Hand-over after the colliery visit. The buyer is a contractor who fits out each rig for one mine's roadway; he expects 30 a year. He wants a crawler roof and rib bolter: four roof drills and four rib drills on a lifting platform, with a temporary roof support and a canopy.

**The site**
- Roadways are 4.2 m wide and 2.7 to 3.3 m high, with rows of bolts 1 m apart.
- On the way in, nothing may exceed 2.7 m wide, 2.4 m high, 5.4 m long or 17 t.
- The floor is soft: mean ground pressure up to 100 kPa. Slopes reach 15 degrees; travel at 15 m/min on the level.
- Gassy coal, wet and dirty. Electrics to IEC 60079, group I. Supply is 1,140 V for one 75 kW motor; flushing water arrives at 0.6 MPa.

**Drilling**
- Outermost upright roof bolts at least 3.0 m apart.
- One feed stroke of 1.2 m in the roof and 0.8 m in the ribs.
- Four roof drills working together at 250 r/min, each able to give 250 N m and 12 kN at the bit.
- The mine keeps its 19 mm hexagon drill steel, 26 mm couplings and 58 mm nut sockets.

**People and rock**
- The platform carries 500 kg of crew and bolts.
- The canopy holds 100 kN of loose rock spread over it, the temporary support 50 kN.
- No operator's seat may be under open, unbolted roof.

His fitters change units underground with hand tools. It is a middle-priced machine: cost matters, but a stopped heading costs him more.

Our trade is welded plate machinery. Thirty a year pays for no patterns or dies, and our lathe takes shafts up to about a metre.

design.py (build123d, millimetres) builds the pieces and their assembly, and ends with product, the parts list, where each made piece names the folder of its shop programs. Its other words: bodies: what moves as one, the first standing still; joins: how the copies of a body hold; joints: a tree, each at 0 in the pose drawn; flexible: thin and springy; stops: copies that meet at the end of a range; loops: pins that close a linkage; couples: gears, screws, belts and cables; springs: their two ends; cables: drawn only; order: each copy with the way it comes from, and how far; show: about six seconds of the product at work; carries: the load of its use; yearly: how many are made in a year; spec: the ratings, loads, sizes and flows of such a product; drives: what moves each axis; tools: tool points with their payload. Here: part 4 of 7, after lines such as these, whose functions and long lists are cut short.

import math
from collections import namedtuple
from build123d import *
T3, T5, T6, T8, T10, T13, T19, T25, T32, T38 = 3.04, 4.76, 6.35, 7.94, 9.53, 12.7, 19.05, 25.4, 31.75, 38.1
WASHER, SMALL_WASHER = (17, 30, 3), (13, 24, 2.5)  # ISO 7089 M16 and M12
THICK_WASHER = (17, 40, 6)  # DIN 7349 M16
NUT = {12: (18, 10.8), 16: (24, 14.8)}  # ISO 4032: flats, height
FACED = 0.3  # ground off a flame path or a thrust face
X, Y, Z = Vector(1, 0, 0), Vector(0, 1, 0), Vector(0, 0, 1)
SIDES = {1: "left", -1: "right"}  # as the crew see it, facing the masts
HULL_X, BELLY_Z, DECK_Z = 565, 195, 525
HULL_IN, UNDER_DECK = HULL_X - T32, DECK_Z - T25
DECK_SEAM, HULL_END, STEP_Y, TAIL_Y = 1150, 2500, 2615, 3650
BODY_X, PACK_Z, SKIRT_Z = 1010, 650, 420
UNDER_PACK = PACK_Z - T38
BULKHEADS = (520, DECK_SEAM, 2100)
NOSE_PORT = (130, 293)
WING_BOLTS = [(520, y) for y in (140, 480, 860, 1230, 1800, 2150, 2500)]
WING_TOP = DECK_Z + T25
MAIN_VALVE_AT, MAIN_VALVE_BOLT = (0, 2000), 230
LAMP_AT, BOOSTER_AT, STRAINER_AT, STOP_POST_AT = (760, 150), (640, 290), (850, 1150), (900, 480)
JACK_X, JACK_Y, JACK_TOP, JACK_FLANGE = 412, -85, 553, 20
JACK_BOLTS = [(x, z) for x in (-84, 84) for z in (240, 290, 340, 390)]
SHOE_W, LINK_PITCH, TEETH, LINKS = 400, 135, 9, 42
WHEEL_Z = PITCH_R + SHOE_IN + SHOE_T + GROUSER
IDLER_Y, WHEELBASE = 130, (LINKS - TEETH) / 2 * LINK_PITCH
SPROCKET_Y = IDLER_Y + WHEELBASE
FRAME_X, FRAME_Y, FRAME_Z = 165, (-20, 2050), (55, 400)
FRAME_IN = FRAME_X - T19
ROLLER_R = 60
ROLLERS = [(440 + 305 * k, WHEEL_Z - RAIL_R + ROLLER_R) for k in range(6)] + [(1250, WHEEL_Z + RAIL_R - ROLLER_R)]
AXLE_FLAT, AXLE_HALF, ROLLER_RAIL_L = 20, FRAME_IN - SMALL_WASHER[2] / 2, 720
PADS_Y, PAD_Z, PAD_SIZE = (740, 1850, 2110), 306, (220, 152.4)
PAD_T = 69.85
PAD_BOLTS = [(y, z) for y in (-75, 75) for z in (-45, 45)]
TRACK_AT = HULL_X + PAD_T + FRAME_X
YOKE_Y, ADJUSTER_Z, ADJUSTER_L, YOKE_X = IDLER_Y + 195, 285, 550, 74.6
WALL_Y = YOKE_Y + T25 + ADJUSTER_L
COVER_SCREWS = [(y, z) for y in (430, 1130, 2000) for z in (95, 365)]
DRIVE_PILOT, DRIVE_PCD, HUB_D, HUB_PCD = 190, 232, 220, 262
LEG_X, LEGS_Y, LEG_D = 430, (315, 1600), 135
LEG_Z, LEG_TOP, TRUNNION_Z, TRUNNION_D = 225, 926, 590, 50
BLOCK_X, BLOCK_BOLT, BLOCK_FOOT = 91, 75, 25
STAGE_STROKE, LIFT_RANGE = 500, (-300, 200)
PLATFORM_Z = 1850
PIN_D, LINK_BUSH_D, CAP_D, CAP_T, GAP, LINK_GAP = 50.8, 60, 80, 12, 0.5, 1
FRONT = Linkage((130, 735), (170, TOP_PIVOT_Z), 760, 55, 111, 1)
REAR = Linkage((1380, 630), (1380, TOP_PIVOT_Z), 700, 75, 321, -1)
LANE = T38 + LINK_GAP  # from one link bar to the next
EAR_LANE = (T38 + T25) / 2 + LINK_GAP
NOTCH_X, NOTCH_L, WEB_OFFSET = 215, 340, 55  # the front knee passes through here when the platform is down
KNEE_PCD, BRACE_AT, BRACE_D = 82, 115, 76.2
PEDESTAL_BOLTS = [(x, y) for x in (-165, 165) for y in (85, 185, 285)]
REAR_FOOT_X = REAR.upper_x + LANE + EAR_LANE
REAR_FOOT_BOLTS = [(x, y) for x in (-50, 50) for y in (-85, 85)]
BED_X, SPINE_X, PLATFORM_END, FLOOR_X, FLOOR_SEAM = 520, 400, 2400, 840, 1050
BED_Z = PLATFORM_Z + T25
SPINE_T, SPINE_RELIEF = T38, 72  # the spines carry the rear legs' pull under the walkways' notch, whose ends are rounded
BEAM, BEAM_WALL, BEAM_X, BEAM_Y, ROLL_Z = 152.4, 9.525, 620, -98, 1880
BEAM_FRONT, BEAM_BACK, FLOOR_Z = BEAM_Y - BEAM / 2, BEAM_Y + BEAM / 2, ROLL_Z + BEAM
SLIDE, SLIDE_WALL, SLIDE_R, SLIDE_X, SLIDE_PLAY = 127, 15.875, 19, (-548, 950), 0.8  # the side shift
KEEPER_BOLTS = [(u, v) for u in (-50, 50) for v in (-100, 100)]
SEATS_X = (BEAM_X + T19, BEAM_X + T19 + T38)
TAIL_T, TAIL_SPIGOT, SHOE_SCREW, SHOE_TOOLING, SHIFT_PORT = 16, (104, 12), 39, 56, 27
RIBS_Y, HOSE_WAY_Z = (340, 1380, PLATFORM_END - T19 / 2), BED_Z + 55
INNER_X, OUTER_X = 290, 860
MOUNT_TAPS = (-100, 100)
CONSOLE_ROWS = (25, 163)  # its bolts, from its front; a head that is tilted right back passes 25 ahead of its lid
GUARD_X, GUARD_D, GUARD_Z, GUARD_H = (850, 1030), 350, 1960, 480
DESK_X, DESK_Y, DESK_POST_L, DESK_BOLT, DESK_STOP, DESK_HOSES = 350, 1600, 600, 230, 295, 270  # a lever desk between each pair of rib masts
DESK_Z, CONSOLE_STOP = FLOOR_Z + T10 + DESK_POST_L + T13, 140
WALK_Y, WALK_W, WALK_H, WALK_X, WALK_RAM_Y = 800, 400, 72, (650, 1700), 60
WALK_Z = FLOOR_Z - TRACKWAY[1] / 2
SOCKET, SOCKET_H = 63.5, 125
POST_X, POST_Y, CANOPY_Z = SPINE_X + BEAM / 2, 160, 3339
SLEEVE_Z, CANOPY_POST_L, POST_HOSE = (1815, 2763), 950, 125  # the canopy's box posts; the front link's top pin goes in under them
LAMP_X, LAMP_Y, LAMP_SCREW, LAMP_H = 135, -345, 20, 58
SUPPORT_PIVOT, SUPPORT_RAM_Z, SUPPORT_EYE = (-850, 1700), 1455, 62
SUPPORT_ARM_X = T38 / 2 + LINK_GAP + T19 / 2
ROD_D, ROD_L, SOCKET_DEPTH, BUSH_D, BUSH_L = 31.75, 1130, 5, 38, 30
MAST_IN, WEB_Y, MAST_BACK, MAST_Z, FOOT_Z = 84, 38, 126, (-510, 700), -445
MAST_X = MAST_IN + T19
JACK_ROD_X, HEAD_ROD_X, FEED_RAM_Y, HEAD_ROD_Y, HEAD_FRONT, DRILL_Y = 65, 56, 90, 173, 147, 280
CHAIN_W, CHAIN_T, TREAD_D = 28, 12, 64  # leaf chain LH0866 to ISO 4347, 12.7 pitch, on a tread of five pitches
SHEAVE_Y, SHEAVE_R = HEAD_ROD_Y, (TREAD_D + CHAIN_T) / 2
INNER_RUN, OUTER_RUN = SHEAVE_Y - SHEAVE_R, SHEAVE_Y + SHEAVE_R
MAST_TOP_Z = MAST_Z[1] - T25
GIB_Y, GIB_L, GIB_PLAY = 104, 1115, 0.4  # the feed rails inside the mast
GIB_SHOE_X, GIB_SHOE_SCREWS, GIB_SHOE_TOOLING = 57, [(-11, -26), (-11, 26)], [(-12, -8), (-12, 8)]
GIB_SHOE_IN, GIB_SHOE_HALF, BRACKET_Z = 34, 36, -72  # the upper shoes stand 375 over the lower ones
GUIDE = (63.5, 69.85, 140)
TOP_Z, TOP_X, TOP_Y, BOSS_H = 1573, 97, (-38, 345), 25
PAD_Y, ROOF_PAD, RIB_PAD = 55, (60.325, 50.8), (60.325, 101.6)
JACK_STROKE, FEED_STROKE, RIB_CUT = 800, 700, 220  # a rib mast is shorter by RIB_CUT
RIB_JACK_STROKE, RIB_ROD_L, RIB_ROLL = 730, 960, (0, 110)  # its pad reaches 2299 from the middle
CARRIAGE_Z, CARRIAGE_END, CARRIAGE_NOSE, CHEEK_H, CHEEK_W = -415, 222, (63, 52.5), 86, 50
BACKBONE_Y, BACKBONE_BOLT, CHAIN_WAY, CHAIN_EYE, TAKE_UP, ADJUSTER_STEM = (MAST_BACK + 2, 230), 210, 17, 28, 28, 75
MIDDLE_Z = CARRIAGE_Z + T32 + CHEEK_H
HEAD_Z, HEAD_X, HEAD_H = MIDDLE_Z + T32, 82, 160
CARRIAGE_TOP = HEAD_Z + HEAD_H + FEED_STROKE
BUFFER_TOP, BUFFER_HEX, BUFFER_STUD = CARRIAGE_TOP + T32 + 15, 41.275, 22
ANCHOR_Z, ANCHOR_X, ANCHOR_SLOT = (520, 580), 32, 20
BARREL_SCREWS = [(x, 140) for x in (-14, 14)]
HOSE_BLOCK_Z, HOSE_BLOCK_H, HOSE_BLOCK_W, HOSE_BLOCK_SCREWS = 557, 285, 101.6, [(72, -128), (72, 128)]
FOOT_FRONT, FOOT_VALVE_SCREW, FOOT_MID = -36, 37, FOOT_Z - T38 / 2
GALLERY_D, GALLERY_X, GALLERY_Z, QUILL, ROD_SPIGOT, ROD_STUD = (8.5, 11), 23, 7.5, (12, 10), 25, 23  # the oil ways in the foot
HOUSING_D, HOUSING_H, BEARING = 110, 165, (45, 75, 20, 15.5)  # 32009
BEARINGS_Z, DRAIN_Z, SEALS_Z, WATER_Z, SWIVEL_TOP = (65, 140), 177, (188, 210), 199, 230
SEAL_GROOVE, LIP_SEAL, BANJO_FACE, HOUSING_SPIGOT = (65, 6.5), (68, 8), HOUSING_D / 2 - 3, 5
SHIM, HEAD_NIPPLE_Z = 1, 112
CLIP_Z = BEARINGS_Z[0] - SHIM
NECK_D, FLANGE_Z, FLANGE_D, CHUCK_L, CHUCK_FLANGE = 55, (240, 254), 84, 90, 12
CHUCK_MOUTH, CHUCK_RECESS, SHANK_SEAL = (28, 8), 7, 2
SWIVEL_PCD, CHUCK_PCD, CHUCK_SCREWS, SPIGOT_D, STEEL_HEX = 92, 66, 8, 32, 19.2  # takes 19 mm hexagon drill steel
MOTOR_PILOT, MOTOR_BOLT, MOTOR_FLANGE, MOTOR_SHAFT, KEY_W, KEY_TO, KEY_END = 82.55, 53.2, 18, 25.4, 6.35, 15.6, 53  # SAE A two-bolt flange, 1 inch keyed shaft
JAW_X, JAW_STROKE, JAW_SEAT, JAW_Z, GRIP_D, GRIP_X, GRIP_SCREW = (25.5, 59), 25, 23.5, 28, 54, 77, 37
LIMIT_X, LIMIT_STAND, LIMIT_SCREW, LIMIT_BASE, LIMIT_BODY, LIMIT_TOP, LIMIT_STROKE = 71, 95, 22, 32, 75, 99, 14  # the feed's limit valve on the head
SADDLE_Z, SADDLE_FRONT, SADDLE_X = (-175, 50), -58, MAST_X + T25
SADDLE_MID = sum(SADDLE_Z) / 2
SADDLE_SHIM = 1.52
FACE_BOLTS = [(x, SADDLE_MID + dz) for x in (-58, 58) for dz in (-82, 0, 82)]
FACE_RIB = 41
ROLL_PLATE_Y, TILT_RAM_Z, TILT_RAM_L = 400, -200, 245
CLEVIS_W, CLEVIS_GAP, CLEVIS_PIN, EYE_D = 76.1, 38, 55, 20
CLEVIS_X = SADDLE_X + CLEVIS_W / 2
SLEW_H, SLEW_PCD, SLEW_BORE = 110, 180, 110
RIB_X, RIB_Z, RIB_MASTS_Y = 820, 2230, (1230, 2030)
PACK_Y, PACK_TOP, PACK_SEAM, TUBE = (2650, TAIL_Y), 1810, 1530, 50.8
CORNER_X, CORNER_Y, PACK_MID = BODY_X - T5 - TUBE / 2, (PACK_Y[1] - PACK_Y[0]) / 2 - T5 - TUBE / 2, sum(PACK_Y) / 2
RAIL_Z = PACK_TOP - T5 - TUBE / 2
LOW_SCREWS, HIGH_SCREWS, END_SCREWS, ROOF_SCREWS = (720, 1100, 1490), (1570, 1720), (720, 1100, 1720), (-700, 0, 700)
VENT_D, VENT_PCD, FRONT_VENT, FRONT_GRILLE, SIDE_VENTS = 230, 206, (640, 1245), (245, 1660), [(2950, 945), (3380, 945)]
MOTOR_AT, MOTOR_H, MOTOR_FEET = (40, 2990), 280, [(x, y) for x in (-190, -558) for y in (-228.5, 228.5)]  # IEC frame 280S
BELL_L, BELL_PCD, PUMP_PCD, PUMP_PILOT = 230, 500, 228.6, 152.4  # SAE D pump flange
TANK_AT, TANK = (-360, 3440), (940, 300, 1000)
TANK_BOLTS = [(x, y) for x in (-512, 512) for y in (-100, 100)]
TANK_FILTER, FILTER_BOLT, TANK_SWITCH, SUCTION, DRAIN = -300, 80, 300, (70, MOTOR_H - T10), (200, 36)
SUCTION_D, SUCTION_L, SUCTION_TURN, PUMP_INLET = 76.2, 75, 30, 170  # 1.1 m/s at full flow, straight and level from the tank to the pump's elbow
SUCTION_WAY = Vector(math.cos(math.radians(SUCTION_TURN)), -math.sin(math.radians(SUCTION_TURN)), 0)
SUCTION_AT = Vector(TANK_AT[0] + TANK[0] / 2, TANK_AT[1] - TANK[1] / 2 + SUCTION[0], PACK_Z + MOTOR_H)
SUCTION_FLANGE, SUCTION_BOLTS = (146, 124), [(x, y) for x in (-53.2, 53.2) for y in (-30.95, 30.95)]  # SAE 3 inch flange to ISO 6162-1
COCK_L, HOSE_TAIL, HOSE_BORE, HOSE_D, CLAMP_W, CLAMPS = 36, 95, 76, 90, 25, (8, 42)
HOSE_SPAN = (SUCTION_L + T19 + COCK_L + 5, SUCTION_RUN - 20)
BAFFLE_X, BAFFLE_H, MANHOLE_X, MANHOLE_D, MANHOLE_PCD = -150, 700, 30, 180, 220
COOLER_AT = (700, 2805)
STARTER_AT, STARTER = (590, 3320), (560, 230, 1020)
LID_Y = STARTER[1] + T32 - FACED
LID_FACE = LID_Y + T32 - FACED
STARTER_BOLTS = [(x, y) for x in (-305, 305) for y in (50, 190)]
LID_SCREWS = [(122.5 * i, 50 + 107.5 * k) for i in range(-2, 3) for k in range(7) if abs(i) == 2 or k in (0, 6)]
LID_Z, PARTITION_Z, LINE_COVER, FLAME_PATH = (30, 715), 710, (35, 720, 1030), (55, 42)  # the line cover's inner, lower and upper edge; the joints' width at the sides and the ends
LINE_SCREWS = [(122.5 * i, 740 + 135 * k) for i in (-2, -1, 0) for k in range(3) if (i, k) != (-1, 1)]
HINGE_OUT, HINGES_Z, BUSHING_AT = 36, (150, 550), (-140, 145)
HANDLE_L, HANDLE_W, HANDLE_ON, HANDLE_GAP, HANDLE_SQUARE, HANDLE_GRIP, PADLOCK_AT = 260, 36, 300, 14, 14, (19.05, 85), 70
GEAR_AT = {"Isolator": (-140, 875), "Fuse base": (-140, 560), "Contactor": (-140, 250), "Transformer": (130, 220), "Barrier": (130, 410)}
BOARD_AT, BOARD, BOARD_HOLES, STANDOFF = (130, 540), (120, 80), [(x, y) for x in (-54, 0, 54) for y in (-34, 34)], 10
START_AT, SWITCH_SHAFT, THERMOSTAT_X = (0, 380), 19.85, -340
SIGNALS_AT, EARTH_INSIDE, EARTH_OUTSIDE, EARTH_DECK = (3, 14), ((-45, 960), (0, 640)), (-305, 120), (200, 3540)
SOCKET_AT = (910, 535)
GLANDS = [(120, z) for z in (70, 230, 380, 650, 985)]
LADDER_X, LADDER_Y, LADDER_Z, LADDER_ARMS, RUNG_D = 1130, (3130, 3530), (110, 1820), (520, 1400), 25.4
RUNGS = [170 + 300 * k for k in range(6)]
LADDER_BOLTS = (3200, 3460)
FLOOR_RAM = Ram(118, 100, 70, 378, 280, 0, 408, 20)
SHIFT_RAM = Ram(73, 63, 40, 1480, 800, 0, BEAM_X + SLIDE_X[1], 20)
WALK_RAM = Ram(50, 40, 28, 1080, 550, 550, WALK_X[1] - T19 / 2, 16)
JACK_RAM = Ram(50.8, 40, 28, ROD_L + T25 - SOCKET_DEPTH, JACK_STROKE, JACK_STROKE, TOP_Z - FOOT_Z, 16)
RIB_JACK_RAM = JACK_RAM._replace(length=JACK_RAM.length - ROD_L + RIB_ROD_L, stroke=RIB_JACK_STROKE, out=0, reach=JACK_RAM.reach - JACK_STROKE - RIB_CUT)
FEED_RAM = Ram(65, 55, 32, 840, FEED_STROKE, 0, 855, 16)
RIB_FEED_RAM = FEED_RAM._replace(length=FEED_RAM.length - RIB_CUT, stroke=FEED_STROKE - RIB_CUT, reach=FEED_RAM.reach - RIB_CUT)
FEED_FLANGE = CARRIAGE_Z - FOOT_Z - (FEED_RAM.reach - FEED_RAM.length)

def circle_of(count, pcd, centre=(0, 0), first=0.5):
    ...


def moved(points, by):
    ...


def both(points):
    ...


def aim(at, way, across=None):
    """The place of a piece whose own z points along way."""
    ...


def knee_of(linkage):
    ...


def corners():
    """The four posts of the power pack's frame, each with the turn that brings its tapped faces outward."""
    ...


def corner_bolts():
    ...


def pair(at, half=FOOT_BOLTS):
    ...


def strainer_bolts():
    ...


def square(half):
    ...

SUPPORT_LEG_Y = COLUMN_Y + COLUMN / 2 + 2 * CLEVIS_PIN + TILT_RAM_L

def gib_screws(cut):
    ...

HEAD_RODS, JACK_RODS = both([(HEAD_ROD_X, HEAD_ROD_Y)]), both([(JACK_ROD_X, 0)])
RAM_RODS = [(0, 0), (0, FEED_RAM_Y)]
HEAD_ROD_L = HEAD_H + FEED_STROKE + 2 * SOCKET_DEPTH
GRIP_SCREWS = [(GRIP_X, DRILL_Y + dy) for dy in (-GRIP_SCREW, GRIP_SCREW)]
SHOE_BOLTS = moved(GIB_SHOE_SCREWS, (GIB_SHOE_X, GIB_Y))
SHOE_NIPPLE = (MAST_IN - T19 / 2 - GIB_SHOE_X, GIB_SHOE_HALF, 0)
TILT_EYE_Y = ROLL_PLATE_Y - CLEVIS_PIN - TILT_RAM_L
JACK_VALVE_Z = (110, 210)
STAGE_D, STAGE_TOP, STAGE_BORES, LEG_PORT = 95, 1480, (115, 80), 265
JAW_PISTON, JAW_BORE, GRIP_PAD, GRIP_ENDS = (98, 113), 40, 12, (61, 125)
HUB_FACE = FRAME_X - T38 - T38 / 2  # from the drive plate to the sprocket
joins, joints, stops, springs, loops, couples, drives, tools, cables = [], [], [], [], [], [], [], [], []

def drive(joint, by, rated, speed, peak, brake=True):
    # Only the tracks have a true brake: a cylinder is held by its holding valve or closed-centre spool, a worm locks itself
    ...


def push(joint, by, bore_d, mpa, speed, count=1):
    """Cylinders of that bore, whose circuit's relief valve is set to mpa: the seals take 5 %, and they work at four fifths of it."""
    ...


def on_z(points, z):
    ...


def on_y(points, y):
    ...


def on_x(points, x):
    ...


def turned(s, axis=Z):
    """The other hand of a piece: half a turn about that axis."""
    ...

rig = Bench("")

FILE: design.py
def build_chassis():
    belly = rig.put("Belly plate", (0, 0, BELLY_Z))
    for x, y in both([(LEG_X, y) for y in LEGS_Y]):
        rig.put("Leg socket", (x, y, BELLY_Z + T25), weld=[belly])
    walls = [rig.put("Bulkhead", (0, y, 0), weld=[belly]) for y in BULKHEADS]
    sides = [rig.put("Hull side", (s * (HULL_X - T32 / 2), 0, 0), s * X, weld=[belly, *walls]) for s in SIDES]
    nose = rig.put("Nose plate", (0, T25 / 2, 0), -Y, weld=[belly, *sides])
    tails = [rig.put("Tail side", (s * (HULL_X - T32 / 2), 0, 0), Y, weld=[side]) for s, side in zip(SIDES, sides)]
    front = rig.put("Front deck", (0, 0, UNDER_DECK), weld=[nose, *sides])
    middle = rig.put("Middle deck", (0, 0, UNDER_DECK), weld=[front, *sides, *tails])
    step = rig.put("Step plate", (0, STEP_Y + T25 / 2, 0), Z, 220, weld=[middle, *tails])
    tail = rig.put("Tail plate", (0, TAIL_Y - T38 / 2, 0), Y, weld=tails)
    skirts = [rig.put("Skirt", (s * (BODY_X - T19 / 2), 0, 0), s * X, weld=[step, tail]) for s in SIDES]
    rig.put("Rear deck", (0, 0, UNDER_PACK), weld=[step, tail, *tails, *skirts])


def build_track(s):
    side = SIDES[s]
    unit = rig.aside(f"{side} track", Pos(s * TRACK_AT, 0, 0))
    inner = unit.put("Track inner side", (s * (T19 / 2 - FRAME_X), 0, 0))
    wall = unit.put("Track wall", (0, WALL_Y + T25 / 2, 0), s * X, weld=[inner])
    outer = unit.put(f"{side.title()} track side", (s * (FRAME_X - T19 / 2), 0, 0), s * X, weld=[wall])
    for y, z in ROLLERS[1:6:3]:
        for e, sheet in ((-s, inner), (s, outer)):
            unit.put("Roller rail", (e * (FRAME_IN - T19 / 2), y, z + AXLE_FLAT), -Z, 120, weld=[sheet])
    unit.put("Track roof", (0, 0, FRAME_Z[1] - T13), weld=[inner, outer])
    plate = unit.put("Drive plate", (s * (T38 / 2 - FRAME_X), 0, 0), Y, weld=[inner])
    for y in PADS_Y:
        unit.put("Track pad", Pos(-s * (FRAME_X + PAD_T / 2), y, PAD_Z) * turned(s), -s * X, weld=[inner, plate] if y > FRAME_Y[1] else [inner])

    yoke = unit.aside("yoke")
    back = yoke.put("Yoke back", (0, YOKE_Y + T25 / 2, 0))
    for x in (-YOKE_X, YOKE_X):
        yoke.put("Yoke arm", (x, 0, 0), -Y, weld=[back])
    yoke.put("Track adjuster", aim((0, YOKE_Y + T25, ADJUSTER_Z), Y), Y)
    yoke.screws("Hex bolt M20x55", [(0, YOKE_Y, ADJUSTER_Z)], -Y)
    unit.fit(yoke, -Y, 950)
    unit.screws("Hex bolt M20x55", [(0, WALL_Y + T25, ADJUSTER_Z)], Y)
    _, wheel = unit.unit({"Idler sleeve": "frame", "Idler": f"{side} idler"}, aim((0, IDLER_Y, WHEEL_Z), X), -Y, 350)
    unit.pin("Idler pin", (IDLER_Y, WHEEL_Z))
    unit.joint(f"{side} idler", "hinge", "frame", (0, IDLER_Y, WHEEL_Z), X)

    for k, (y, z) in enumerate(ROLLERS[::-1], 1):
        unit.unit({"Roller axle": "frame", "Roller shell": f"{side} roller {k}"}, aim((s * (FRAME_IN - AXLE_HALF), y, z), X), -Z, round(z + ROLLER_R))
        unit.put("Roller shim", aim((-s * FRAME_IN, y, z), s * X), -Z, round(z + ROLLER_R))
        unit.joint(f"{side} roller {k}", "hinge", "frame", (0, y, z), X)
    unit.screws("Sunk screw M12x40", on_x(ROLLERS, s * FRAME_X), s * X)
    unit.screws("Hex bolt M12x40", on_x(ROLLERS, -s * FRAME_X), -s * X)
    unit.put("Track cover", (s * (FRAME_X + T5 / 2), 0, 0), s * X)
    unit.screws("Button screw M8x16", on_x(COVER_SCREWS, s * (FRAME_X + T5)), s * X)

    axle, turning = aim((s * (T38 - FRAME_X), SPROCKET_Y, WHEEL_Z), s * X, -Z), f"{side} track"
    final = unit.aside("drive", axle)
    by = final.unit({"Travel motor": "frame", "Travel hub": turning}, (0, 0, 0), Z, 60)
    sprocket = final.put("Sprocket", (0, 0, HUB_FACE + T38 / 2), Z, 190, turning)
    final.screws("Hex bolt M16x60", on_z(circle_of(TEETH, HUB_PCD), HUB_FACE + T38), Z, turning)
    unit.fit(final, s * X, 200)
    unit.screws("Hex bolt M16x60", on_x(circle_of(8, DRIVE_PCD, (SPROCKET_Y, WHEEL_Z)), -s * FRAME_X), -s * X)
    unit.joint(turning, "hinge", "frame", (0, SPROCKET_Y, WHEEL_Z), X)
    drive(turning, by, 7400, 97, peak=9700)  # at 16 and 21 MPa: 49 kN of pull a side, 20 m/min
    rig.fit(unit, s * X, 250)
    rig.screws("Hex bolt M20x60", on_x([p for y in PADS_Y for p in moved(PAD_BOLTS, (y, PAD_Z))], s * HULL_IN), -s * X, then=[-s * X * 260, -Z * 220])
    chain = rig.place("Track chain", (s * TRACK_AT, 0, 0))
    rig.steps.append({"put": [chain], "in_place": "wound"})
    couples.append({"follows": f"{side} idler", "drive": turning, "between": [wheel, sprocket], "belt": chain})


def build_floor_jack(s):
    name = f"{SIDES[s]} floor jack"
    jack = rig.aside(name, aim((s * JACK_X, JACK_Y, JACK_TOP), -Z))
    by = jack.unit({"Floor jack barrel": "frame", "Floor jack rod": name}, (0, 0, 0), Z, 60)
    jack.put("Jack foot", aim((0, 0, FLOOR_RAM.reach), -Z), Z, 40, name)
    rig.fit(jack, -Y)
    rig.screws("Hex bolt M16x40", on_y(moved(JACK_BOLTS, (s * JACK_X, 0)), -JACK_FLANGE), -Y)
    rig.put("Jack valve", jack.frame, -X)
    rig.screws("Cap screw M8x45", [(s * JACK_X - 103, JACK_Y, JACK_TOP - z) for z in JACK_VALVE_Z], -X)
    rig.put("Hose grip", aim((s * NOSE_PORT[0], 0, NOSE_PORT[1]), -Y), -Y, 25)
    jack.ram(name, "frame", (0, 0, 0), Z, FLOOR_RAM, by, 16, 50)


def build_deck_fittings():
    for s in SIDES:
        wing = rig.aside(f"{SIDES[s]} wing")
        wing.put("Deck wing", Pos(0, 0, DECK_Z + T25 / 2) * turned(s, Y))
        if s > 0:
            wing.put("Lamp", (*LAMP_AT, WING_TOP))
            wing.screws("Hex bolt M8x35", on_z(pair(LAMP_AT, LAMP_SCREW), DECK_Z), -Z)
        rig.fit(wing)
        rig.screws("Hex bolt M16x45", [(s * x, y, WING_TOP) for x, y in WING_BOLTS], Z)
    post = rig.aside("stop post", Pos(*STOP_POST_AT, WING_TOP))
    base = post.put("Stop post foot")
    tube = post.put("Stop post", (0, 0, T10), weld=[base])
    post.put("Tapped pad", (0, 0, T10 + 150), weld=[tube])
    post.put("Stop button", (0, 0, T10 + 150 + T19))
    rig.fit(post)
    rig.screws("Hex bolt M12x30", on_z(pair(STOP_POST_AT), WING_TOP + T10), Z)
    rig.put("Booster pump", (*BOOSTER_AT, WING_TOP))
    rig.put("Water strainer", Pos(*STRAINER_AT, WING_TOP) * Rot(0, 0, -90))
    rig.screws("Hex bolt M12x30", on_z(pair(BOOSTER_AT) + strainer_bolts(), WING_TOP + CAP_T), Z)
    rig.put("Main valve", (*MAIN_VALVE_AT, DECK_Z))
    rig.screws("Hex bolt M12x30", on_z(pair(MAIN_VALVE_AT, MAIN_VALVE_BOLT), DECK_Z + CAP_T), Z)


def build_power_pack():
    motor = rig.aside("motor and pump", Pos(*MOTOR_AT, PACK_Z))
    by = motor.unit({"Main motor": "frame", "Main rotor": "pump shaft"}, (0, 0, 0), Z, 60)
    coupling = motor.put("Coupling", (0, 0, 0), X, 120, "pump shaft", press=[by[1]])
    motor.put("Bell housing", aim((0, 0, MOTOR_H), X), X, 240)
    motor.screws("Hex bolt M16x45", on_x(circle_of(8, BELL_PCD, (0, MOTOR_H)), 22), X)
    pump = motor.unit({"Pump": "frame", "Pump shaft": "pump shaft"}, aim((BELL_L, 0, MOTOR_H), X), X, 100)
    joins.append([pump[1], coupling, "press"])
    motor.screws("Cap screw M20x50", on_x(circle_of(4, PUMP_PCD, (0, MOTOR_H)), BELL_L + 24), X)
    motor.put("Thermostat", (THERMOSTAT_X, 0, MOTOR_H + 430), Z, 20)
    motor.joint("pump shaft", "hinge", "frame", (0, 0, MOTOR_H), X)
    drive("pump shaft", by, 484, 8880, peak=1000, brake=False)
    rig.fit(motor)
    rig.screws("Hex bolt M20x55", on_z(moved(MOTOR_FEET, MOTOR_AT), PACK_Z + 35), Z)

    line = rig.aside("suction line", aim(SUCTION_AT, SUCTION_WAY, Z.cross(SUCTION_WAY)))
    face = SUCTION_L + T19 - FACED
    valve = line.put("Suction valve", (0, 0, face))
    rubber = line.put("Suction hose", (0, 0, HOSE_SPAN[0]), Z, HOSE_TAIL, press=[valve])
    for z in [HOSE_SPAN[0] + dz for dz in CLAMPS] + [HOSE_SPAN[1] - CLAMP_W - dz for dz in CLAMPS[::-1]]:
        line.put("Hose clamp", (0, 0, z), Z, round(HOSE_SPAN[1] - z + 5), clamp=[rubber])
    rig.fit(line, -SUCTION_WAY, HOSE_TAIL + 10)
    joins.append([rubber, pump[0], "press"])

    tank, (_, depth, height) = rig.aside("tank", Pos(*TANK_AT, PACK_Z)), TANK
    base = tank.put("Tank base")
    shell = tank.put("Tank shell", (0, -depth / 2, T10), weld=[base])
    tank.put("Tank baffle", (BAFFLE_X, 0, T10), Y, weld=[base, shell])
    back = tank.put("Tank back", (0, (depth - T6) / 2, T10), Y, weld=[base, shell])
    tank.put("Tank lid", (0, 0, T10 + height), weld=[shell, back])
    wall = TANK[0] / 2
    outlet = tank.frame.inverse() * line.frame
    stub = tank.put("Suction stub", outlet, X, weld=[shell])
    tank.put("Suction flange", outlet * Pos(0, 0, SUCTION_L), X, weld=[stub])
    drain = aim((wall, DRAIN[0] - depth / 2, T10 + DRAIN[1]), X)
    tank.put("Tapped pad", drain, X, weld=[shell])
    tank.put("Drain plug", drain * Pos(0, 0, T19), X, 20)
    top = T10 + height + T19
    tank.put("Return filter", (TANK_FILTER, 0, top), Z, 440)
    tank.screws("Hex bolt M12x25", on_z(pair((TANK_FILTER, 0), FILTER_BOLT), top + CAP_T), Z)
    tank.put("Cleaning cover", (MANHOLE_X, 0, top))
    tank.screws("Hex bolt M10x25", on_z(circle_of(6, MANHOLE_PCD, (MANHOLE_X, 0)), top + T10), Z)
    tank.put("Oil switch", (TANK_SWITCH, 0, top), Z, 420)
    rig.fit(tank, Y, 350)
    rig.screws("Hex bolt M12x30", on_z(moved(TANK_BOLTS, TANK_AT), PACK_Z + T10), Z)
    for s in SIDES:
        rig.step([rig.place("Cap screw M16x55", line.frame * Pos(x, y, face + COCK_L)) for x, y in SUCTION_BOLTS if s * x > 0], SUCTION_WAY, 57, then=[Z.cross(SUCTION_WAY) * (12 * s), Z * 500])
    rig.put("Oil cooler", (*COOLER_AT, PACK_Z))
    rig.screws("Hex bolt M12x30", on_z(pair(COOLER_AT), PACK_Z + CAP_T), Z)

    box, (width, depth, height) = rig.aside("starter", Pos(*STARTER_AT, PACK_Z)), STARTER
    base = box.put("Starter base")
    back = box.put("Starter back", weld=[base])
    sides = [box.put("Starter side", (s * (width - T19) / 2, 0, 0), s * X, weld=[base, back]) for s in SIDES]
    top = box.put("Starter top", (0, 0, T13 + height), weld=[back, *sides])
    wall = box.put("Starter partition", (0, 0, PARTITION_Z), Y, depth, weld=[back, *sides])
    flange = box.put("Starter flange", (0, depth, 0), Y, weld=[base, top, wall, *sides])
    hinges = [Pos(-width / 2 - HINGE_OUT, LID_Y, z) for z in HINGES_Z]
    for hinge in hinges:
        for e in SIDES:
            box.put("Hinge lug", hinge * Pos(0, 0, e * (CLEVIS_GAP + T19) / 2) * Rot(180, 0, 0), -X, weld=[flange])
    box.put("Line bushing", (*BUSHING_AT, PARTITION_Z + T19), Z, 70, then=[Y * 200])
    for piece, (x, z) in GEAR_AT.items():
        box.unit({piece: "frame", **({"Isolator shaft": "isolator"} if piece == "Isolator" else {})}, (x, T25, z), Y, 250)
        box.screws("Cap screw M8x20", on_y(pair((x, z)), T25 + 8), Y)
    posts = moved(BOARD_HOLES, BOARD_AT)
    box.step([box.place("Standoff", aim(p, Y)) for p in on_y(posts, T25)], Y, 10)
    box.put("Relay board", aim((BOARD_AT[0], T25 + STANDOFF, BOARD_AT[1]), Y), Y, 250)
    box.screws("Cap screw M4x8", on_y(posts, T25 + STANDOFF + 1.6), Y)
    for p in on_y(EARTH_INSIDE, T25):
        box.put("Earth terminal", aim(p, Y), Y, 250)
    box.put("Earth terminal", (*EARTH_OUTSIDE, T13), Z, 15)
    for s, kinds in ((1, ("Control gland", "Sensor gland", "Control gland", "Stopping plug", "Power gland")), (-1, ("Power gland", "Stopping plug", "Sensor gland", "Sensor gland", "Stopping plug"))):
        for kind, p in zip(kinds, on_x(GLANDS, s * width / 2)):
            box.put(kind, aim(p, s * X), s * X, 25)
    door = box.aside("lid")
    lid = door.put("Starter lid", (0, LID_Y, 0))
    for hinge in hinges:
        door.put("Hinge lug", hinge * Pos(0, 0, (T19 - CLEVIS_GAP) / 2), -X, weld=[lid])
    box.fit(door, Y)
    for hinge in hinges:
        pin = box.put("Clevis pin", hinge * aim((0, 0, CLEVIS_W / 2), -Z), Z, CLEVIS_W + 10)
        box.put("Pin clip", hinge * aim((0, 0, -CLEVIS_W / 2 - 0.6), -Z), -Z, 7, snap=[pin])
    box.screws("Cap screw M12x45", on_y(LID_SCREWS, LID_FACE), Y)
    box.put("Sight glass", aim(on_y(moved([SIGNALS_AT], BOARD_AT), LID_FACE)[0], Y), Y, 25)
    switch = (GEAR_AT["Isolator"][0], T25, GEAR_AT["Isolator"][1])
    lever = aim((switch[0], LID_FACE, switch[2]), Y) * Rot(0, 0, -HANDLE_ON)
    cover = box.aside("line cover")
    plate = cover.put("Line cover", (0, LID_Y, 0))
    lug = cover.put("Lock lug", lever * Rot(0, 0, 90) * Pos(PADLOCK_AT, (HANDLE_W + T10) / 2, 0), Y, weld=[plate])
    box.fit(cover, Y)
    box.screws("Cap screw M12x45", on_y(LINE_SCREWS, LID_FACE), Y)
    handle = box.aside("handle", lever, "isolator")
    arm = handle.put("Isolator handle", (0, 0, HANDLE_GAP))
    handle.put("Handle grip", (HANDLE_L, 0, 1), Z, 30, weld=[arm])
    box.fit(handle, Y, 30)
    box.put("Handle washer", lever * Pos(0, 0, HANDLE_GAP + T10), Y, 10, handle.body)
    box.screws("Button screw M8x16", [(switch[0], LID_FACE + HANDLE_GAP + T10 + 2, switch[2])], Y, handle.body)
    stops.append({"joint": "isolator", "at": 90, "between": [arm, lug]})
    box.joint("isolator", "hinge", "frame", switch, Y, (0, 90))
    joints[-1]["holds_by"] = ["Isolator-1", "Isolator shaft-1"]
    box.put("Start button", aim((START_AT[0], LID_FACE, START_AT[1]), Y), Y, 48)
    rig.fit(box)
    rig.screws("Hex bolt M12x30", on_z(moved(STARTER_BOLTS, STARTER_AT), PACK_Z + T13), Z)
    rig.put("Earth terminal", (*EARTH_DECK, PACK_Z), Z, 15)
    rig.put("Supply socket", aim(on_y([SOCKET_AT], TAIL_Y)[0], Y), Y)
    rig.screws("Hex bolt M12x30", on_y(pair(SOCKET_AT), TAIL_Y + CAP_T), Y)

    cage, posts = rig.aside("pack frame"), []
    for s in SIDES:
        end = [corner for corner in corners() if corner[0] * s > 0]
        if s > 0:
            rail = cage.put("Pack short rail", (CORNER_X, PACK_MID, RAIL_Z))
            posts = [cage.put("Pack post", Pos(x, y, 0) * Rot(0, 0, turn), Y if y > PACK_MID else -Y, weld=[rail]) for x, y, turn in end]
            longs = [cage.put("Pack long rail", (0, y, RAIL_Z), weld=[post]) for (_, y, _), post in zip(end, posts)]
        else:
            posts = [cage.put("Pack post", Pos(x, y, 0) * Rot(0, 0, turn), -X, weld=[rail]) for (x, y, turn), rail in zip(end, longs)]
            cage.put("Pack short rail", (-CORNER_X, PACK_MID, RAIL_Z), weld=posts)
        for (x, y, _), post in zip(end, posts):
            cage.put("Pack foot", Pos(x, y, PACK_Z) * turned(s), -Z, weld=[post])
    rig.fit(cage, Z, 1200)
    for e in SIDES:
        rig.screws("Hex bolt M12x30", on_z([p for p in corner_bolts() if (p[1] - PACK_MID) * e > 0], PACK_Z + T10), Z, then=[Y * (100 * e)])
    for piece, y, way in (("Front panel", PACK_Y[0], -Y), ("Rear panel", PACK_Y[1], Y)):
        panel = rig.put(piece, (0, y - way.Y * T5 / 2, 0), way, 30)
        if way.Y < 0:
            rig.put("Edge guard", (0, y + T5 / 2, 0), way, 30, snap=[panel])
        rig.screws("Button screw M8x16", on_y(both([(CORNER_X, z) for z in END_SCREWS]), y), way)
    for s in SIDES:
        for piece, rows in (("Side panel", LOW_SCREWS), ("Upper side panel", HIGH_SCREWS)):
            sheet = rig.aside(f"{SIDES[s]} {piece.lower()}", Pos(s * (BODY_X - T5 / 2), 0, 0))
            if s > 0 and rows == LOW_SCREWS:
                sheet.put("Ladder backing", (-(T5 + T13) / 2, 0, LADDER_ARMS[1]), -X, weld=[sheet.put(piece)])
                rig.fit(sheet, X)
            else:
                rig.put(piece, sheet.frame, s * X)
            rig.screws("Button screw M8x16", [(s * BODY_X, PACK_MID + e * CORNER_Y, z) for e in SIDES for z in rows], s * X)
    rig.put("Pack roof", (0, 0, PACK_TOP - T5))
    rig.screws("Button screw M8x16", [(x, PACK_MID + e * CORNER_Y, PACK_TOP) for e in SIDES for x in ROOF_SCREWS], Z)
    for at, way in [((FRONT_VENT[0], PACK_Y[0], FRONT_VENT[1]), -Y)] + [((s * BODY_X, y, z), s * X) for s in SIDES for y, z in SIDE_VENTS]:
        rig.put("Vent cover", aim(at, way), way, 20)
        rig.screws("Button screw M4x8", [(aim(at, way) * Pos(x, y, T3)).position for x, y in circle_of(6, VENT_PCD)], way)

    ladder = rig.aside("ladder")
    first = ladder.put("Ladder side", (0, LADDER_Y[0], 0))
    rungs = [ladder.put("Ladder rung", (LADDER_X, sum(LADDER_Y) / 2, z), Y, weld=[first]) for z in RUNGS]
    second = ladder.put("Ladder side", (0, LADDER_Y[1], 0), Y, weld=rungs)
    for z in LADDER_ARMS:
        ladder.put("Ladder strap", (BODY_X + T10 / 2, 0, z), -X, weld=[first, second])
    rig.fit(ladder, X)
    rig.screws("Hex bolt M10x25", [(BODY_X + T10, y, z) for y in LADDER_BOLTS for z in LADDER_ARMS], X)


def build_legs():
    legs = []
    for k, (x, y) in enumerate(both([(LEG_X, y) for y in LEGS_Y]), 1):
        leg = rig.aside(f"leg {k}", Pos(x, y, 0))
        kind = "Leg" if y == LEGS_Y[0] else "Rear leg"
        legs.append(leg.unit({f"{kind} barrel": "frame", f"{kind} stage": f"leg {k} stage" if k > 1 else "first lift", f"{kind} rod": "platform lift"}, (0, 0, 0), Z, 60))
        for s in SIDES:
            leg.put("Trunnion block", (s * BLOCK_X, 0, DECK_Z), s * X, 45)
        rig.fit(leg, Z, 320)
        if k > 1:
            rig.slide(f"leg {k} stage", "frame", (x, y, LEG_TOP), Z, (-STAGE_STROKE, 0), legs[-1][:2])
            couples.append({"follows": f"leg {k} stage", "drive": "first lift", "ratio": 1, "cable": True})
        rig.screws("Hex bolt M16x45", [(x + dx, y + dy, DECK_Z + BLOCK_FOOT) for dx in (-BLOCK_X, BLOCK_X) for dy in (-BLOCK_BOLT, BLOCK_BOLT)], Z)
    barrel, stage, piston = legs[0]
    rig.slide("first lift", "frame", (LEG_X, LEGS_Y[0], LEG_TOP), Z, (-STAGE_STROKE, 0), [barrel, stage])
    rig.slide("platform lift", "first lift", (LEG_X, LEGS_Y[0], STAGE_TOP), Z, LIFT_RANGE, [stage, piston])
    # With canopy, support and four top plates set and four drills thrusting, a front leg bears 166 kN; with 100 kN of rock over the canopy's posts and 50 on the support, 227 kN.
    # Its valve yields at 260 kN, 25 MPa under the wider stage; a bottom valve locks the upper stage, as in a mine prop.
    # A rear leg is then pulled with 49 and 67 kN: 15 and 20 MPa on its annuli of 3299 and 3436 mm2. The holding valve on its rod side yields at 25 MPa, 82 kN.
    push("first lift", [barrel, stage], STAGE_BORES[0], 18, 40, len(legs))
    push("platform lift", [stage, piston], STAGE_BORES[1], 18, 60, len(legs))


def link_bench(name, pivot, knee):
    angle = math.degrees(math.atan2(knee[1] - pivot[1], knee[0] - pivot[0]))
    return rig.aside(name, Pos(0, *pivot) * Rot(angle, 0, 0), name)


def build_link(link, bar, x, tie, tie_at, radius, bushes):
    middle = link.put(tie, tie_at)
    bars = [link.put(bar, (s * x, 0, 0), s * X, weld=[middle]) for s in SIDES]
    for s, copy in zip(SIDES, bars):
        for y in bushes:
            link.put("Link bush", aim((s * x, y, 0), X), s * X, 45, press=[copy])
            link.nipple((s * x, y, radius), Z)


def build_linkages():
    pedestal = rig.aside("pedestal")
    base = pedestal.put("Pedestal foot", (0, 0, DECK_Z))
    sides = [pedestal.put("Pedestal side", (s * FRONT.upper_x, 0, 0), weld=[base]) for s in SIDES]
    pedestal.put("Pedestal front", (0, FRONT.base[0] - 55 - T19 / 2, 0), -Y, weld=[base, *sides])
    for s, side in zip(SIDES, sides):
        pedestal.put("Link bush", aim((s * FRONT.upper_x, *FRONT.base), X), s * X, 45, press=[side])
        pedestal.nipple((s * FRONT.upper_x, FRONT.base[0], FRONT.base[1] + FRONT.radius), Z)
    rig.fit(pedestal)
    rig.screws("Hex bolt M16x35", on_z(PEDESTAL_BOLTS, DECK_Z + T19), Z)
    for s in SIDES:
        stand = rig.aside(f"{SIDES[s]} link foot", Pos(s * REAR_FOOT_X, REAR.base[0], 0))
        stand.put("Deck ear", (0, 0, REAR.base[1]), weld=[stand.put("Rear foot", (0, 0, DECK_Z))])
        rig.fit(stand)
        rig.screws("Hex bolt M16x35", on_z(moved(REAR_FOOT_BOLTS, (s * REAR_FOOT_X, REAR.base[0])), DECK_Z + T19), Z)

    knee = knee_of(REAR)
    lower, upper = link_bench("rear lower link", REAR.base, knee), link_bench("rear upper link", REAR.top, knee)
    build_link(lower, "Rear lower bar", REAR.upper_x + LANE, "Rear lower web", (0, 0, WEB_OFFSET), REAR.radius, [0])
    build_link(upper, "Rear upper bar", REAR.upper_x, "Rear upper web", (0, 0, -WEB_OFFSET), REAR.radius, [0, REAR.length])
    rig.fit(lower, Z, 160)
    rig.pin("Rear base pin", REAR.base)
    rig.fit(upper, Z, 250)
    for s in SIDES:
        face = s * (REAR.upper_x + LANE + T38 / 2)
        rig.put("Knee pin", lower.frame * aim((face, REAR.length, 0), s * X), s * X, 90, lower.body)
        rig.screws("Cap screw M12x35", [lower.point(p) for p in on_x(circle_of(4, KNEE_PCD, (REAR.length, 0)), face + s * CAP_T)], s * X, lower.body)

    knee = knee_of(FRONT)
    lower, upper = link_bench("front lower link", FRONT.base, knee), link_bench("front upper link", FRONT.top, knee)
    build_link(lower, "Front lower bar", FRONT.upper_x + LANE, "Link brace", (0, BRACE_AT, 0), FRONT.radius, [])
    build_link(upper, "Front upper bar", FRONT.upper_x, "Front link web", (0, 0, 0), FRONT.radius, [0, FRONT.length])
    rig.fit(lower, Z, 130)
    rig.pin("Front link pin", FRONT.base, lower.body)
    rig.fit(upper, Z, 150)
    rig.pin("Front link pin", knee, lower.body)
    for end, linkage in (("front", FRONT), ("rear", REAR)):
        rig.joint(f"{end} lower link", "hinge", "frame", (0, *linkage.base), X, (-60, 60))
        rig.joint(f"{end} upper link", "hinge", f"{end} lower link", (0, *knee_of(linkage)), X, (-100, 100))
        loops.append({"between": [f"{end} upper link", "platform lift"], "at": [0, *linkage.top], "axis": [1, 0, 0]})


def shift_frame(s):
    """On the axis of that side's slide, with x the way that it runs out."""
    return Pos(0, BEAM_Y, ROLL_Z) * turned(s, Y) * Pos(0, 0, BEAM / 2)


def build_platform():
    deck = rig.aside("platform", body="platform lift")
    bed = deck.put("Platform bed", (0, 0, PLATFORM_Z))
    spines = [deck.put("Spine", (s * (SPINE_X - SPINE_T / 2), 0, 0), weld=[bed]) for s in SIDES]
    for y in RIBS_Y:
        deck.put("Platform rib", (0, y, 0), Z, 180, weld=[bed, *spines])
    deck.put("Walkway anchor", (0, WALK_Y, 0), weld=[bed])
    for s in SIDES:
        deck.put("Walkway channel", Pos(0, WALK_Y - s * (WALK_W / 2 + GAP + T5), WALK_Z) * Rot(-90 * s, 0, 0), Z, 100, weld=spines)
    low = deck.put("Beam tube", (0, BEAM_Y, ROLL_Z - BEAM / 2), -Y, weld=[bed])
    high = deck.put("Beam tube", (0, BEAM_Y, ROLL_Z + BEAM / 2), -Y, weld=[low, *spines])
    for s, spine in zip(SIDES, spines):
        end = deck.put("Beam end", Pos(s * (BEAM_X + T19 / 2), BEAM_Y, ROLL_Z) * turned(s, Y), s * X, weld=[low, high])
        for x in SEATS_X:
            end = deck.put("Collar seat", shift_frame(s) * aim((x, 0, 0), X), s * X, weld=[end])
        deck.put("Mount plate", (s * INNER_X, BEAM_FRONT - T25 / 2, ROLL_Z), -Y, weld=[low, high])
        deck.put("Outrigger", Pos(0, GUARD_D + T19 / 2, 0) * turned(s), s * X, weld=[spine, bed])
        for y in RIB_MASTS_Y:
            deck.put("Rib stand", Pos(0, y + SADDLE_X + SLEW_H + T38 / 2, 0) * turned(s), s * X, weld=[spine, bed])
        for linkage in (FRONT, REAR):
            deck.put("Platform ear", Pos(s * (linkage.upper_x + EAR_LANE), *linkage.top) * Rot(180, 0, 0), -Z, weld=[bed])
    arms = [deck.put("Support arm", (s * SUPPORT_ARM_X, 0, 0), -Y, weld=[low, high]) for s in SIDES]
    deck.put("Support spacer", (0, 0, 1555), -Z, 150, weld=arms)
    deck.put("Clevis", Pos(0, SUPPORT_LEG_Y, SUPPORT_RAM_Z) * Rot(0, 0, 180), -Y, weld=arms)
    front = deck.put("Front floor", (0, 0, FLOOR_Z), weld=[*spines, high])
    rear = deck.put("Rear floor", (0, 0, FLOOR_Z), weld=[*spines, front])
    for s, spine in zip(SIDES, spines):
        tube = deck.put("Canopy sleeve", (s * POST_X, POST_Y, SLEEVE_Z[0]), Z, 230, weld=[spine, bed])
        deck.put("Sleeve base", (s * POST_X, POST_Y, SLEEVE_Z[0] - T19), -Z, weld=[tube])
        flange = deck.put("Sleeve flange", (s * POST_X, POST_Y, SLEEVE_Z[1]), weld=[tube])
        deck.put("Collar seat", (s * POST_X, POST_Y, SLEEVE_Z[1] + T19), weld=[flange])
        desk = deck.put("Lever desk", station_of(s).frame * Pos(0, 0, -T13 / 2) * turned(s, Y), Y, weld=[tube])
        deck.put("Guard rail", station_of(s).frame, weld=[desk])
        for x in MOUNT_TAPS:
            deck.put("Console stand", console_of(s).frame * Pos(x, CONSOLE_ROWS[1], -T10), weld=[front])
        post = deck.put("Desk post", (s * DESK_X, DESK_Y, FLOOR_Z + T10), weld=[rear])
        deck.put("Desk plate", (s * DESK_X, DESK_Y, DESK_Z - T13), weld=[post])
    rig.fit(deck, Z, 150)
    rig.screws("Cap screw M20x55", on_z(both([(LEG_X, y) for y in LEGS_Y]), BED_Z), Z, deck.body)
    rig.pin("Front top pin", FRONT.top, deck.body, then=[-Z * 150])
    rig.pin("Rear top pin", REAR.top, deck.body)
    tools.append({"on": front, "at": [0, FLOOR_SEAM / 2, FLOOR_Z + T10], "payload_kg": 500})


def fit_guides(bench, end, way, seats):
    """Goes on a slide or post before it enters its tube. end: the place of its inner end; way: the way out; seats: how far from that end the collar seats begin."""
    at, top = aim(end, way), "platform lift"
    bench.put("Pad keeper", at * Pos(0, 0, seats[-1] + T38), -way, seats[-1] + 110, top)
    for seat in seats:
        for turn in range(0, 360, 90):
            pad = at * Rot(0, 0, turn) * aim((0, (SLIDE + SLIDE_PLAY) / 2, seat + T38 / 2), Y)
            bench.put("Collar pad", pad, Plane(pad).z_dir, 20, top)
    bench.put("Slide shoe", at * Pos(0, 0, -TAIL_T - T38), -way)
    bench.put("Shoe keeper", at * Pos(0, 0, -TAIL_T - T38 - T6), -way)
    bench.screws("Hex bolt M10x20", [(at * Pos(x, y, -TAIL_T - T38 - T6)).position for x, y in square(SHOE_SCREW)], -way)


def build_side_shift(s):
    name, top, tube = f"{SIDES[s]} side shift", "platform lift", shift_frame(s)
    slide = rig.aside(name, tube, name)
    by = rig.unit({"Shift barrel": top, "Shift rod": name}, tube * aim((-BEAM_X, 0, 0), X), s * X, 1400)
    rig.screws("Cap screw M20x50", [slide.point((-BEAM_X - T19, 0, 0))], -s * X, top)
    inner = slide.put("Slide tube")
    slide.put("Slide tail", aim((SLIDE_X[0], 0, 0), -X), -X, weld=[inner])
    cheek = slide.put("Slide cheek", (2 * OUTER_X - SLIDE_X[1] - T19, 0, 0), X, 210, weld=[inner])
    cap = slide.put("Slide cap", (SLIDE_X[1], 0, 0), X, weld=[inner])
    slide.put("Mount plate", Pos(OUTER_X, -(BEAM + T25) / 2, -BEAM / 2) * turned(s, Y), -Y, weld=[cheek, cap])
    fit_guides(slide, (SLIDE_X[0], 0, 0), X, [x - SLIDE_X[0] for x in SEATS_X])
    return slide, by


def fit_side_shifts():
    for s, (slide, by) in [(s, build_side_shift(s)) for s in SIDES]:
        rig.fit(slide, s * X, 1600)
        for e in SIDES:
            row = [slide.point(p) for p in on_x(KEEPER_BOLTS, SEATS_X[-1] + T38 + T6) if p[2] * s * e > 0]
            rig.screws("Hex bolt M10x20", row, s * X, "platform lift", then=[e * Z * 350, -Y * 300])
        rig.screws("Hex bolt M20x50", [slide.point((SLIDE_X[1] + T19, 0, 0))], s * X, slide.body)
        slide.ram(slide.body, "platform lift", (BEAM_X, 0, 0), X, SHIFT_RAM, by, 10, 100)


def build_walkway(s):
    name, top = f"{SIDES[s]} walkway", "platform lift"
    walk = rig.aside(name, Pos(0, WALK_Y, WALK_Z) * turned(s), name)
    by = rig.unit({"Walkway barrel": top, "Walkway rod": name}, walk.frame * aim((T19 / 2, WALK_RAM_Y, -3), X), s * X, 1020)
    rig.screws("Cap screw M16x45", [walk.point((-T19 / 2, WALK_RAM_Y, -3))], -s * X, top)
    tread = walk.put("Walkway", aim((WALK_X[0], 0, WALK_H / 2), X, -Y))
    end = walk.put("Walkway end", (WALK_X[1], 0, 0), X, weld=[tread])
    for e in SIDES:
        walk.put("Rail socket", (WALK_X[1] + T13 + SOCKET / 2, e * (WALK_W - SOCKET) / 2, -WALK_H / 2 - 5), X, weld=[end])
    return walk, by


def fit_walkways():
    for s, (walk, by) in [(s, build_walkway(s)) for s in SIDES]:
        rig.fit(walk, s * X, 1100)
        rig.screws("Hex bolt M16x35", [walk.point((WALK_X[1] + T13, WALK_RAM_Y, -3))], s * X, walk.body)
        walk.ram(walk.body, "platform lift", (WALK_X[0], 0, 0), X, WALK_RAM, by, 8, 100)

def build_drill_head(mast, name, free):
    head, spindle = mast.aside("head", Pos(0, 0, HEAD_Z), f"{name} head"), f"{name} spindle"
    plate = head.put("Motor plate")
    housing = head.put("Head housing", (0, DRILL_Y, 0), weld=[plate])
    upper = head.put("Head plate", (0, 0, HEAD_H - T32), weld=[housing])
    head.put("Limit stand", (free * LIMIT_X, DRILL_Y, HEAD_H), weld=[upper])
    for x, y in HEAD_RODS:
        head.put("Rod bush", (x, y, 1), -Z, 35, press=[plate])
        head.put("Rod bush", (x, y, HEAD_H - BUSH_L - 1), Z, 35, press=[upper])
    head.nipple((0, DRILL_Y + HOUSING_D / 2, HEAD_NIPPLE_Z), Y)
    for z, way in ((0, -Z), (HEAD_H, Z)):  # the inner nut tensions a chain, by 17 at most, and the outer one locks it
        face, adjuster = aim((0, OUTER_RUN, z), way), head.aside(f"{'upper' if z else 'lower'} adjuster")
        adjuster.put("Chain adjuster", face * Pos(0, 0, TAKE_UP))
        adjuster.put("Nut M12", face, -way, 52)
        head.fit(adjuster, way, 52)
        head.put("Nut M12", face * Pos(0, 0, -T32 - NUT[12][1]), -way, 18)
    rings = {"Bearing cup": head.body, "Bearing cone": spindle}
    cup, cone = head.unit(rings, (0, DRILL_Y, BEARINGS_Z[1]), Z, 30)
    swivel = head.aside("swivel", Pos(0, DRILL_Y, 0))
    ring = swivel.put("Water swivel")
    for z in SEALS_Z:
        way = Z if z > WATER_Z else -Z
        swivel.put("Swivel seal", aim(Z * z + way * (SEAL_GROOVE[1] / 2), -way), way, 35, snap=[ring])
    for z, way in ((HEAD_H + 2, -Z), (SWIVEL_TOP, Z)):
        swivel.put("Lip seal", aim(Z * z - way * LIP_SEAL[1], way), way, 12, press=[ring])
    swivel.put("Water banjo", aim((0, BANJO_FACE, WATER_Z), Y), Y, 15)
    head.fit(swivel, Z, 20)
    head.screws("Cap screw M8x80", on_z(circle_of(4, SWIVEL_PCD, (0, DRILL_Y)), SWIVEL_TOP), Z)
    shaft = head.put("Spindle", (0, DRILL_Y, 0), Z, SWIVEL_TOP, spindle, press=[cone])
    low_cup, low_cone = head.unit(rings, aim((0, DRILL_Y, BEARINGS_Z[0] + BEARING[2]), -Z), -Z, 90)
    joins.extend([[cup, housing, "press"], [low_cup, housing, "press"], [low_cone, shaft, "press"]])
    head.put("Bearing shim", (0, DRILL_Y, CLIP_Z), -Z, 70, spindle)  # picked to leave 0.05 of end float
    head.put("Spindle clip", (0, DRILL_Y, CLIP_Z - 1.75), -Z, 70, spindle, snap=[shaft])
    by = head.unit({"Drill motor": head.body, "Drill motor shaft": spindle}, (0, DRILL_Y, 0), -Z, 60)
    head.screws("Cap screw M12x40", on_z(both([(MOTOR_BOLT, DRILL_Y)]), -MOTOR_FLANGE), -Z)
    head.put("Shank seal", (0, DRILL_Y, FLANGE_Z[1] - CHUCK_RECESS), Z, 10, spindle)
    chuck = head.put("Chuck", (0, DRILL_Y, FLANGE_Z[1]), Z, 20, spindle)
    head.screws("Cap screw M8x25", on_z(circle_of(CHUCK_SCREWS, CHUCK_PCD, (0, DRILL_Y)), FLANGE_Z[1] + CHUCK_FLANGE), Z, spindle)
    limit = Vector(free * LIMIT_X, DRILL_Y, HEAD_H + LIMIT_STAND)
    valve = head.unit({"Limit valve": head.body, "Limit plunger": f"{name} limit"}, limit, Z, 20)
    head.screws("Cap screw M8x45", [limit + (0, s * LIMIT_SCREW, LIMIT_BASE) for s in SIDES], Z)
    head.slide(f"{name} limit", head.body, limit + Z * LIMIT_BODY, -Z, (0, LIMIT_STROKE), valve)
    joints[-1]["holds_by"] = valve  # the valve's own spring
    head.joint(spindle, "hinge", head.body, (0, DRILL_Y, HEAD_H), Z)
    drive(spindle, by, 300, 2400, peak=350, brake=False)  # at 14 and 16 MPa, 64 L/min
    tools.append({"on": chuck, "at": head.point((0, DRILL_Y, FLANGE_Z[1] + CHUCK_L - 5)), "payload_kg": 15})
    return head, plate, upper


def build_sheave(bench, name, z):
    bench.unit({"Sheave ring": bench.body, "Sheave": name}, aim((0, SHEAVE_Y, z), X), Y, 100)
    bench.clevis_pin((0, SHEAVE_Y, z), 1)
    bench.joint(name, "hinge", bench.body, (0, SHEAVE_Y, z), X)


def build_carriage(mast, name, cut, free):
    rib, stroke = "Rib " * bool(cut), FEED_STROKE - cut
    carriage, top_z = mast.aside("carriage", body=f"{name} feed"), CARRIAGE_TOP - cut
    cheek_x, low_sheave, top_sheave = (CLEVIS_GAP + T19) / 2, MIDDLE_Z - SHEAVE_R, top_z + T32 + SHEAVE_R
    base = carriage.put("Carriage foot", (0, 0, CARRIAGE_Z))
    cheeks = [carriage.put("Sheave cheek", aim((s * cheek_x, SHEAVE_Y, low_sheave), -Z), weld=[base]) for s in SIDES]
    middle = carriage.put("Carriage middle", (0, 0, MIDDLE_Z), weld=cheeks)
    for s in SIDES:
        side = carriage.put(f"{rib}Carriage side".capitalize(), (s * (MAST_IN + T8 / 2), 0, 0), s * X, weld=[base, middle])
        carriage.put("Shoe bracket", Pos(0, 0, BRACKET_Z) * turned(s, Y), -Y, weld=[side])
    for face, way in ((CARRIAGE_Z, -Z), (BRACKET_Z + T25 / 2, Z)):
        for s in SIDES:
            shoe = Pos(s * GIB_SHOE_X, GIB_Y, face + way.Z * T19 / 2) * turned(s, Y)
            carriage.put("Carriage shoe", shoe, way, 20)
            carriage.nipple((shoe * Pos(SHOE_NIPPLE)).position, Y)
        carriage.screws("Hex bolt M10x35", on_z(both(SHOE_BOLTS), face + way.Z * T19), way)
    build_sheave(carriage, f"{name} low sheave", low_sheave)
    carriage.step([carriage.place(f"{rib}Head rod".capitalize(), (x, y, HEAD_Z - SOCKET_DEPTH)) for x, y in HEAD_RODS], Z, 20)
    carriage.screws("Cap screw M12x45", on_z(HEAD_RODS, MIDDLE_Z), -Z)
    head, motor_plate, head_plate = build_drill_head(mast, name, free)
    carriage.fit(head, Z, HEAD_ROD_L - cut + 10)
    crown = carriage.aside("crown")
    top = crown.put("Carriage top", (0, 0, top_z))
    for s in SIDES:
        crown.put("Sheave cheek", (s * cheek_x, SHEAVE_Y, top_sheave), weld=[top])
    build_sheave(crown, f"{name} top sheave", top_sheave)
    carriage.fit(crown, Z, 40)
    for s in SIDES:
        carriage.screws("Hex bolt M12x30", [(s * (MAST_IN + T8), BACKBONE_BOLT, top_z + T32 / 2)], s * X)
    carriage.screws("Cap screw M12x45", on_z(HEAD_RODS, top_z + T32), Z)
    ram = RIB_FEED_RAM if cut else FEED_RAM
    by = carriage.unit({f"{rib}Feed barrel".capitalize(): carriage.body, f"{rib}Feed rod".capitalize(): mast.body}, aim((0, FEED_RAM_Y, FOOT_Z + ram.reach), -Z), -Z, ram.length + BUFFER_STUD)
    carriage.screws("Cap screw M10x35", on_z(BARREL_SCREWS, CARRIAGE_Z - FEED_FLANGE), -Z)
    mast.ram(carriage.body, mast.body, (0, GIB_Y, MIDDLE_Z), Z, ram, by, 19, 117)  # 14 m/min at the bit when idle, and 14 kN there after friction
    if cut:
        joints[-1]["after"] = {f"{name} jack": RIB_JACK_RAM.stroke}
    mast.joint(head.body, "slide", carriage.body, (0, HEAD_ROD_Y, HEAD_Z), Z, (0, stroke))
    stops.extend([{"joint": head.body, "at": 0, "between": [motor_plate, middle]}, {"joint": head.body, "at": stroke, "between": [head_plate, top]}])
    couples.append({"follows": head.body, "drive": carriage.body, "ratio": 1, "cable": True})
    for e, sheave, anchor, plate in ((1, top_sheave, ANCHOR_Z[1], HEAD_Z + HEAD_H), (-1, low_sheave, ANCHOR_Z[0], HEAD_Z)):
        cable(CHAIN_T, "blackened steel", (mast, mast.body, (0, INNER_RUN, anchor - cut + e * CHAIN_EYE), e * Z), (mast, carriage.body, (0, INNER_RUN, sheave), e * Z),
              (mast, carriage.body, (0, SHEAVE_Y, sheave + e * SHEAVE_R), Y), (mast, carriage.body, (0, OUTER_RUN, sheave), -e * Z), (mast, head.body, (0, OUTER_RUN, plate + e * (TAKE_UP + CHAIN_EYE)), -e * Z))
    return carriage


def cable(d, finish, *through):
    cables.append({"d": d, "finish": finish, "through": [[body, bench.point(at), bench.way(way)] for bench, body, at, way in through]})


def build_mast(mast, name, cut, free):
    """The frame, the feed and the top-plate jack, on the bench; free: the side that its hoses are on."""
    rib, ram, jack = "Rib " * bool(cut), RIB_JACK_RAM if cut else JACK_RAM, f"{name} jack"
    top_z, guide_z = FOOT_Z + ram.reach, MAST_Z[1] - cut - GUIDE[2]
    rods_z = top_z - (RIB_ROD_L if cut else ROD_L)
    web = mast.put(f"{rib}Mast web".capitalize(), (0, WEB_Y + T13 / 2, 0))
    sides = [mast.put(f"{SIDES[s]} {rib}mast side".capitalize(), (s * (MAST_IN + T19 / 2), 0, 0), s * X, weld=[web]) for s in SIDES]
    mast.put("Mast foot", (0, 0, FOOT_MID), -Z, 80, weld=[web, *sides])
    top = mast.put("Mast top", (0, 0, MAST_TOP_Z - cut), Y, 90, weld=[web, *sides])
    mast.put("Chain anchor", (0, INNER_RUN, -cut), Y, weld=[top])
    guides = [mast.put("Guide block", (x, y, guide_z), -Y, weld=[web]) for x, y in JACK_RODS]
    for (x, y), guide in zip(JACK_RODS, guides):
        mast.put("Rod bush", (x, y, guide_z), -Z, 35, press=[guide])
        mast.put("Rod bush", (x, y, guide_z + GUIDE[2] - BUSH_L), Z, 35, press=[guide])
        mast.nipple((x, WEB_Y - GUIDE[1], guide_z + GUIDE[2] / 2), -Y)
    for s in SIDES:
        mast.put("Gallery plug", aim((s * MAST_IN, FEED_RAM_Y, FOOT_MID + s * GALLERY_Z), s * X), s * X, 30)
    mast.fit(build_carriage(mast, name, cut, free), Z, T38 + ROD_STUD + 3, then=[Y * 120])
    mast.put("Feed buffer", (0, FEED_RAM_Y, FOOT_Z + FEED_RAM.reach - cut), Z, 300, f"{name} feed")
    for z, way in zip(ANCHOR_Z, (-Z, Z)):
        mast.put("Chain eye", aim((0, INNER_RUN, z - cut), way), way, 27)
    for s in SIDES:
        mast.put(f"{rib}Feed rail".capitalize(), (s * (MAST_IN - T19 / 2), 0, 0), Z, MAST_Z[1] - cut - FOOT_Z + 10)
        mast.screws("Sunk screw M12x35", on_x(gib_screws(cut), s * MAST_X), s * X)
    shaft = f"{rib}Mast rod".capitalize()
    mast.step([mast.place(shaft, (x, y, rods_z), jack) for x, y in JACK_RODS], Z, guide_z + GUIDE[2] - rods_z + 10)
    mast.put("Crosshead", (0, 0, rods_z + SOCKET_DEPTH - T25), -Z, 10, jack)
    mast.screws("Cap screw M12x40", on_z(JACK_RODS, rods_z + SOCKET_DEPTH - T25), -Z, jack)
    by = mast.unit({"Rib jack barrel" if cut else "Top jack barrel": jack, "Rib jack rod" if cut else "Top jack rod": mast.body}, aim((0, 0, top_z), -Z), Z, ram.reach + 70)
    for piece, z in (("Foot washer", FOOT_Z - T38), ("Nut M16", FOOT_Z - T38 - THICK_WASHER[2])):
        mast.step([mast.place(piece, aim(p, -Z)) for p in on_z(RAM_RODS, z)], -Z, ROD_STUD + 3)
    crown = mast.aside("top plate", Pos(0, 0, top_z), jack)
    plate = crown.put("Top plate")
    crown.put("Rib pad" if cut else "Roof pad", (0, PAD_Y, T32), weld=[plate])
    for x, y in JACK_RODS:
        crown.put("Rod boss", (x, y, -BOSS_H), -Z, weld=[plate])
    for s in SIDES:
        jaw = crown.aside(f"{SIDES[s]} guide", Pos(0, DRILL_Y, 0) * turned(s), f"{name} {SIDES[s]} jaw")
        grip = jaw.unit({"Jaw cylinder": jack, "Jaw piston": jaw.body}, (0, 0, 0), Z, 60)
        jaw.put("Guide jaw", (0, 0, -JAW_Z), -X, 20)
        crown.fit(jaw, -Z, 70)
        crown.screws("Cap screw M10x30", [(s * x, y, -GRIP_PAD) for x, y in GRIP_SCREWS], -Z)
        jaw.slide(jaw.body, jack, (JAW_X[1], 0, -JAW_Z), -X, (0, JAW_STROKE), grip)
        push(jaw.body, grip, JAW_BORE, 4, 30)
    mast.fit(crown, Z, 80)
    mast.screws("Cap screw M12x40", on_z(JACK_RODS, top_z + T32 - 13), Z, jack)
    mast.screws("Cap screw M16x35", [(0, 0, top_z + T32 - 17)], Z, jack)
    mast.ram(jack, mast.body, (0, 0, guide_z), Z, ram, by, 12, 150)
    for s in SIDES:
        mast.put("Hose block", (s * (MAST_X + T32 / 2), 0, HOSE_BLOCK_Z - cut), s * X)
        mast.screws("Hex bolt M12x45", on_x(moved(HOSE_BLOCK_SCREWS, (0, HOSE_BLOCK_Z - cut)), s * (MAST_X + T32)), s * X)


def build_saddle(mast, s, cheek):
    """The orange saddle; its pivot cheek is on side s."""
    saddle, middle = mast.aside("saddle"), -s * SADDLE_SHIM / 2
    front = saddle.put("Saddle front", (middle, SADDLE_FRONT, 0))
    saddle.put("Short cheek", (-s * (MAST_X + SADDLE_SHIM + T25 / 2), 0, 0), -s * X, weld=[front])
    pivot = saddle.put(cheek, (s * (MAST_X + T25 / 2), 0, 0), s * X, weld=[front])
    if cheek == "Long cheek":
        saddle.put("Clevis", (s * CLEVIS_X, TILT_EYE_Y - CLEVIS_PIN, TILT_RAM_Z), s * X, weld=[pivot])
    cover = saddle.aside("face", Pos(middle, SADDLE_FRONT, 0))
    face = cover.put("Saddle face")
    for dz in (-FACE_RIB, FACE_RIB):
        cover.put("Saddle rib", (0, -T13, SADDLE_MID + dz), -Y, weld=[face])
    saddle.fit(cover, -Y)
    saddle.screws("Hex bolt M16x30", on_y(moved(FACE_BOLTS, (middle, 0)), SADDLE_FRONT - T13), -Y)
    return saddle


def bolt_saddle(mast, kind, points, s, shimmed=False):
    """The washers keep the bolts' tips out of the carriage's way."""
    face = SADDLE_X + SADDLE_SHIM * shimmed
    if shimmed:
        mast.put("Saddle shim", (s * (MAST_X + SADDLE_SHIM / 2), 0, 0), Y, 95)
    mast.step([mast.place("Washer", aim(p, s * X)) for p in on_x(points, s * face)], s * X, 10)
    mast.screws(kind, on_x(points, s * (face + WASHER[2])), s * X)
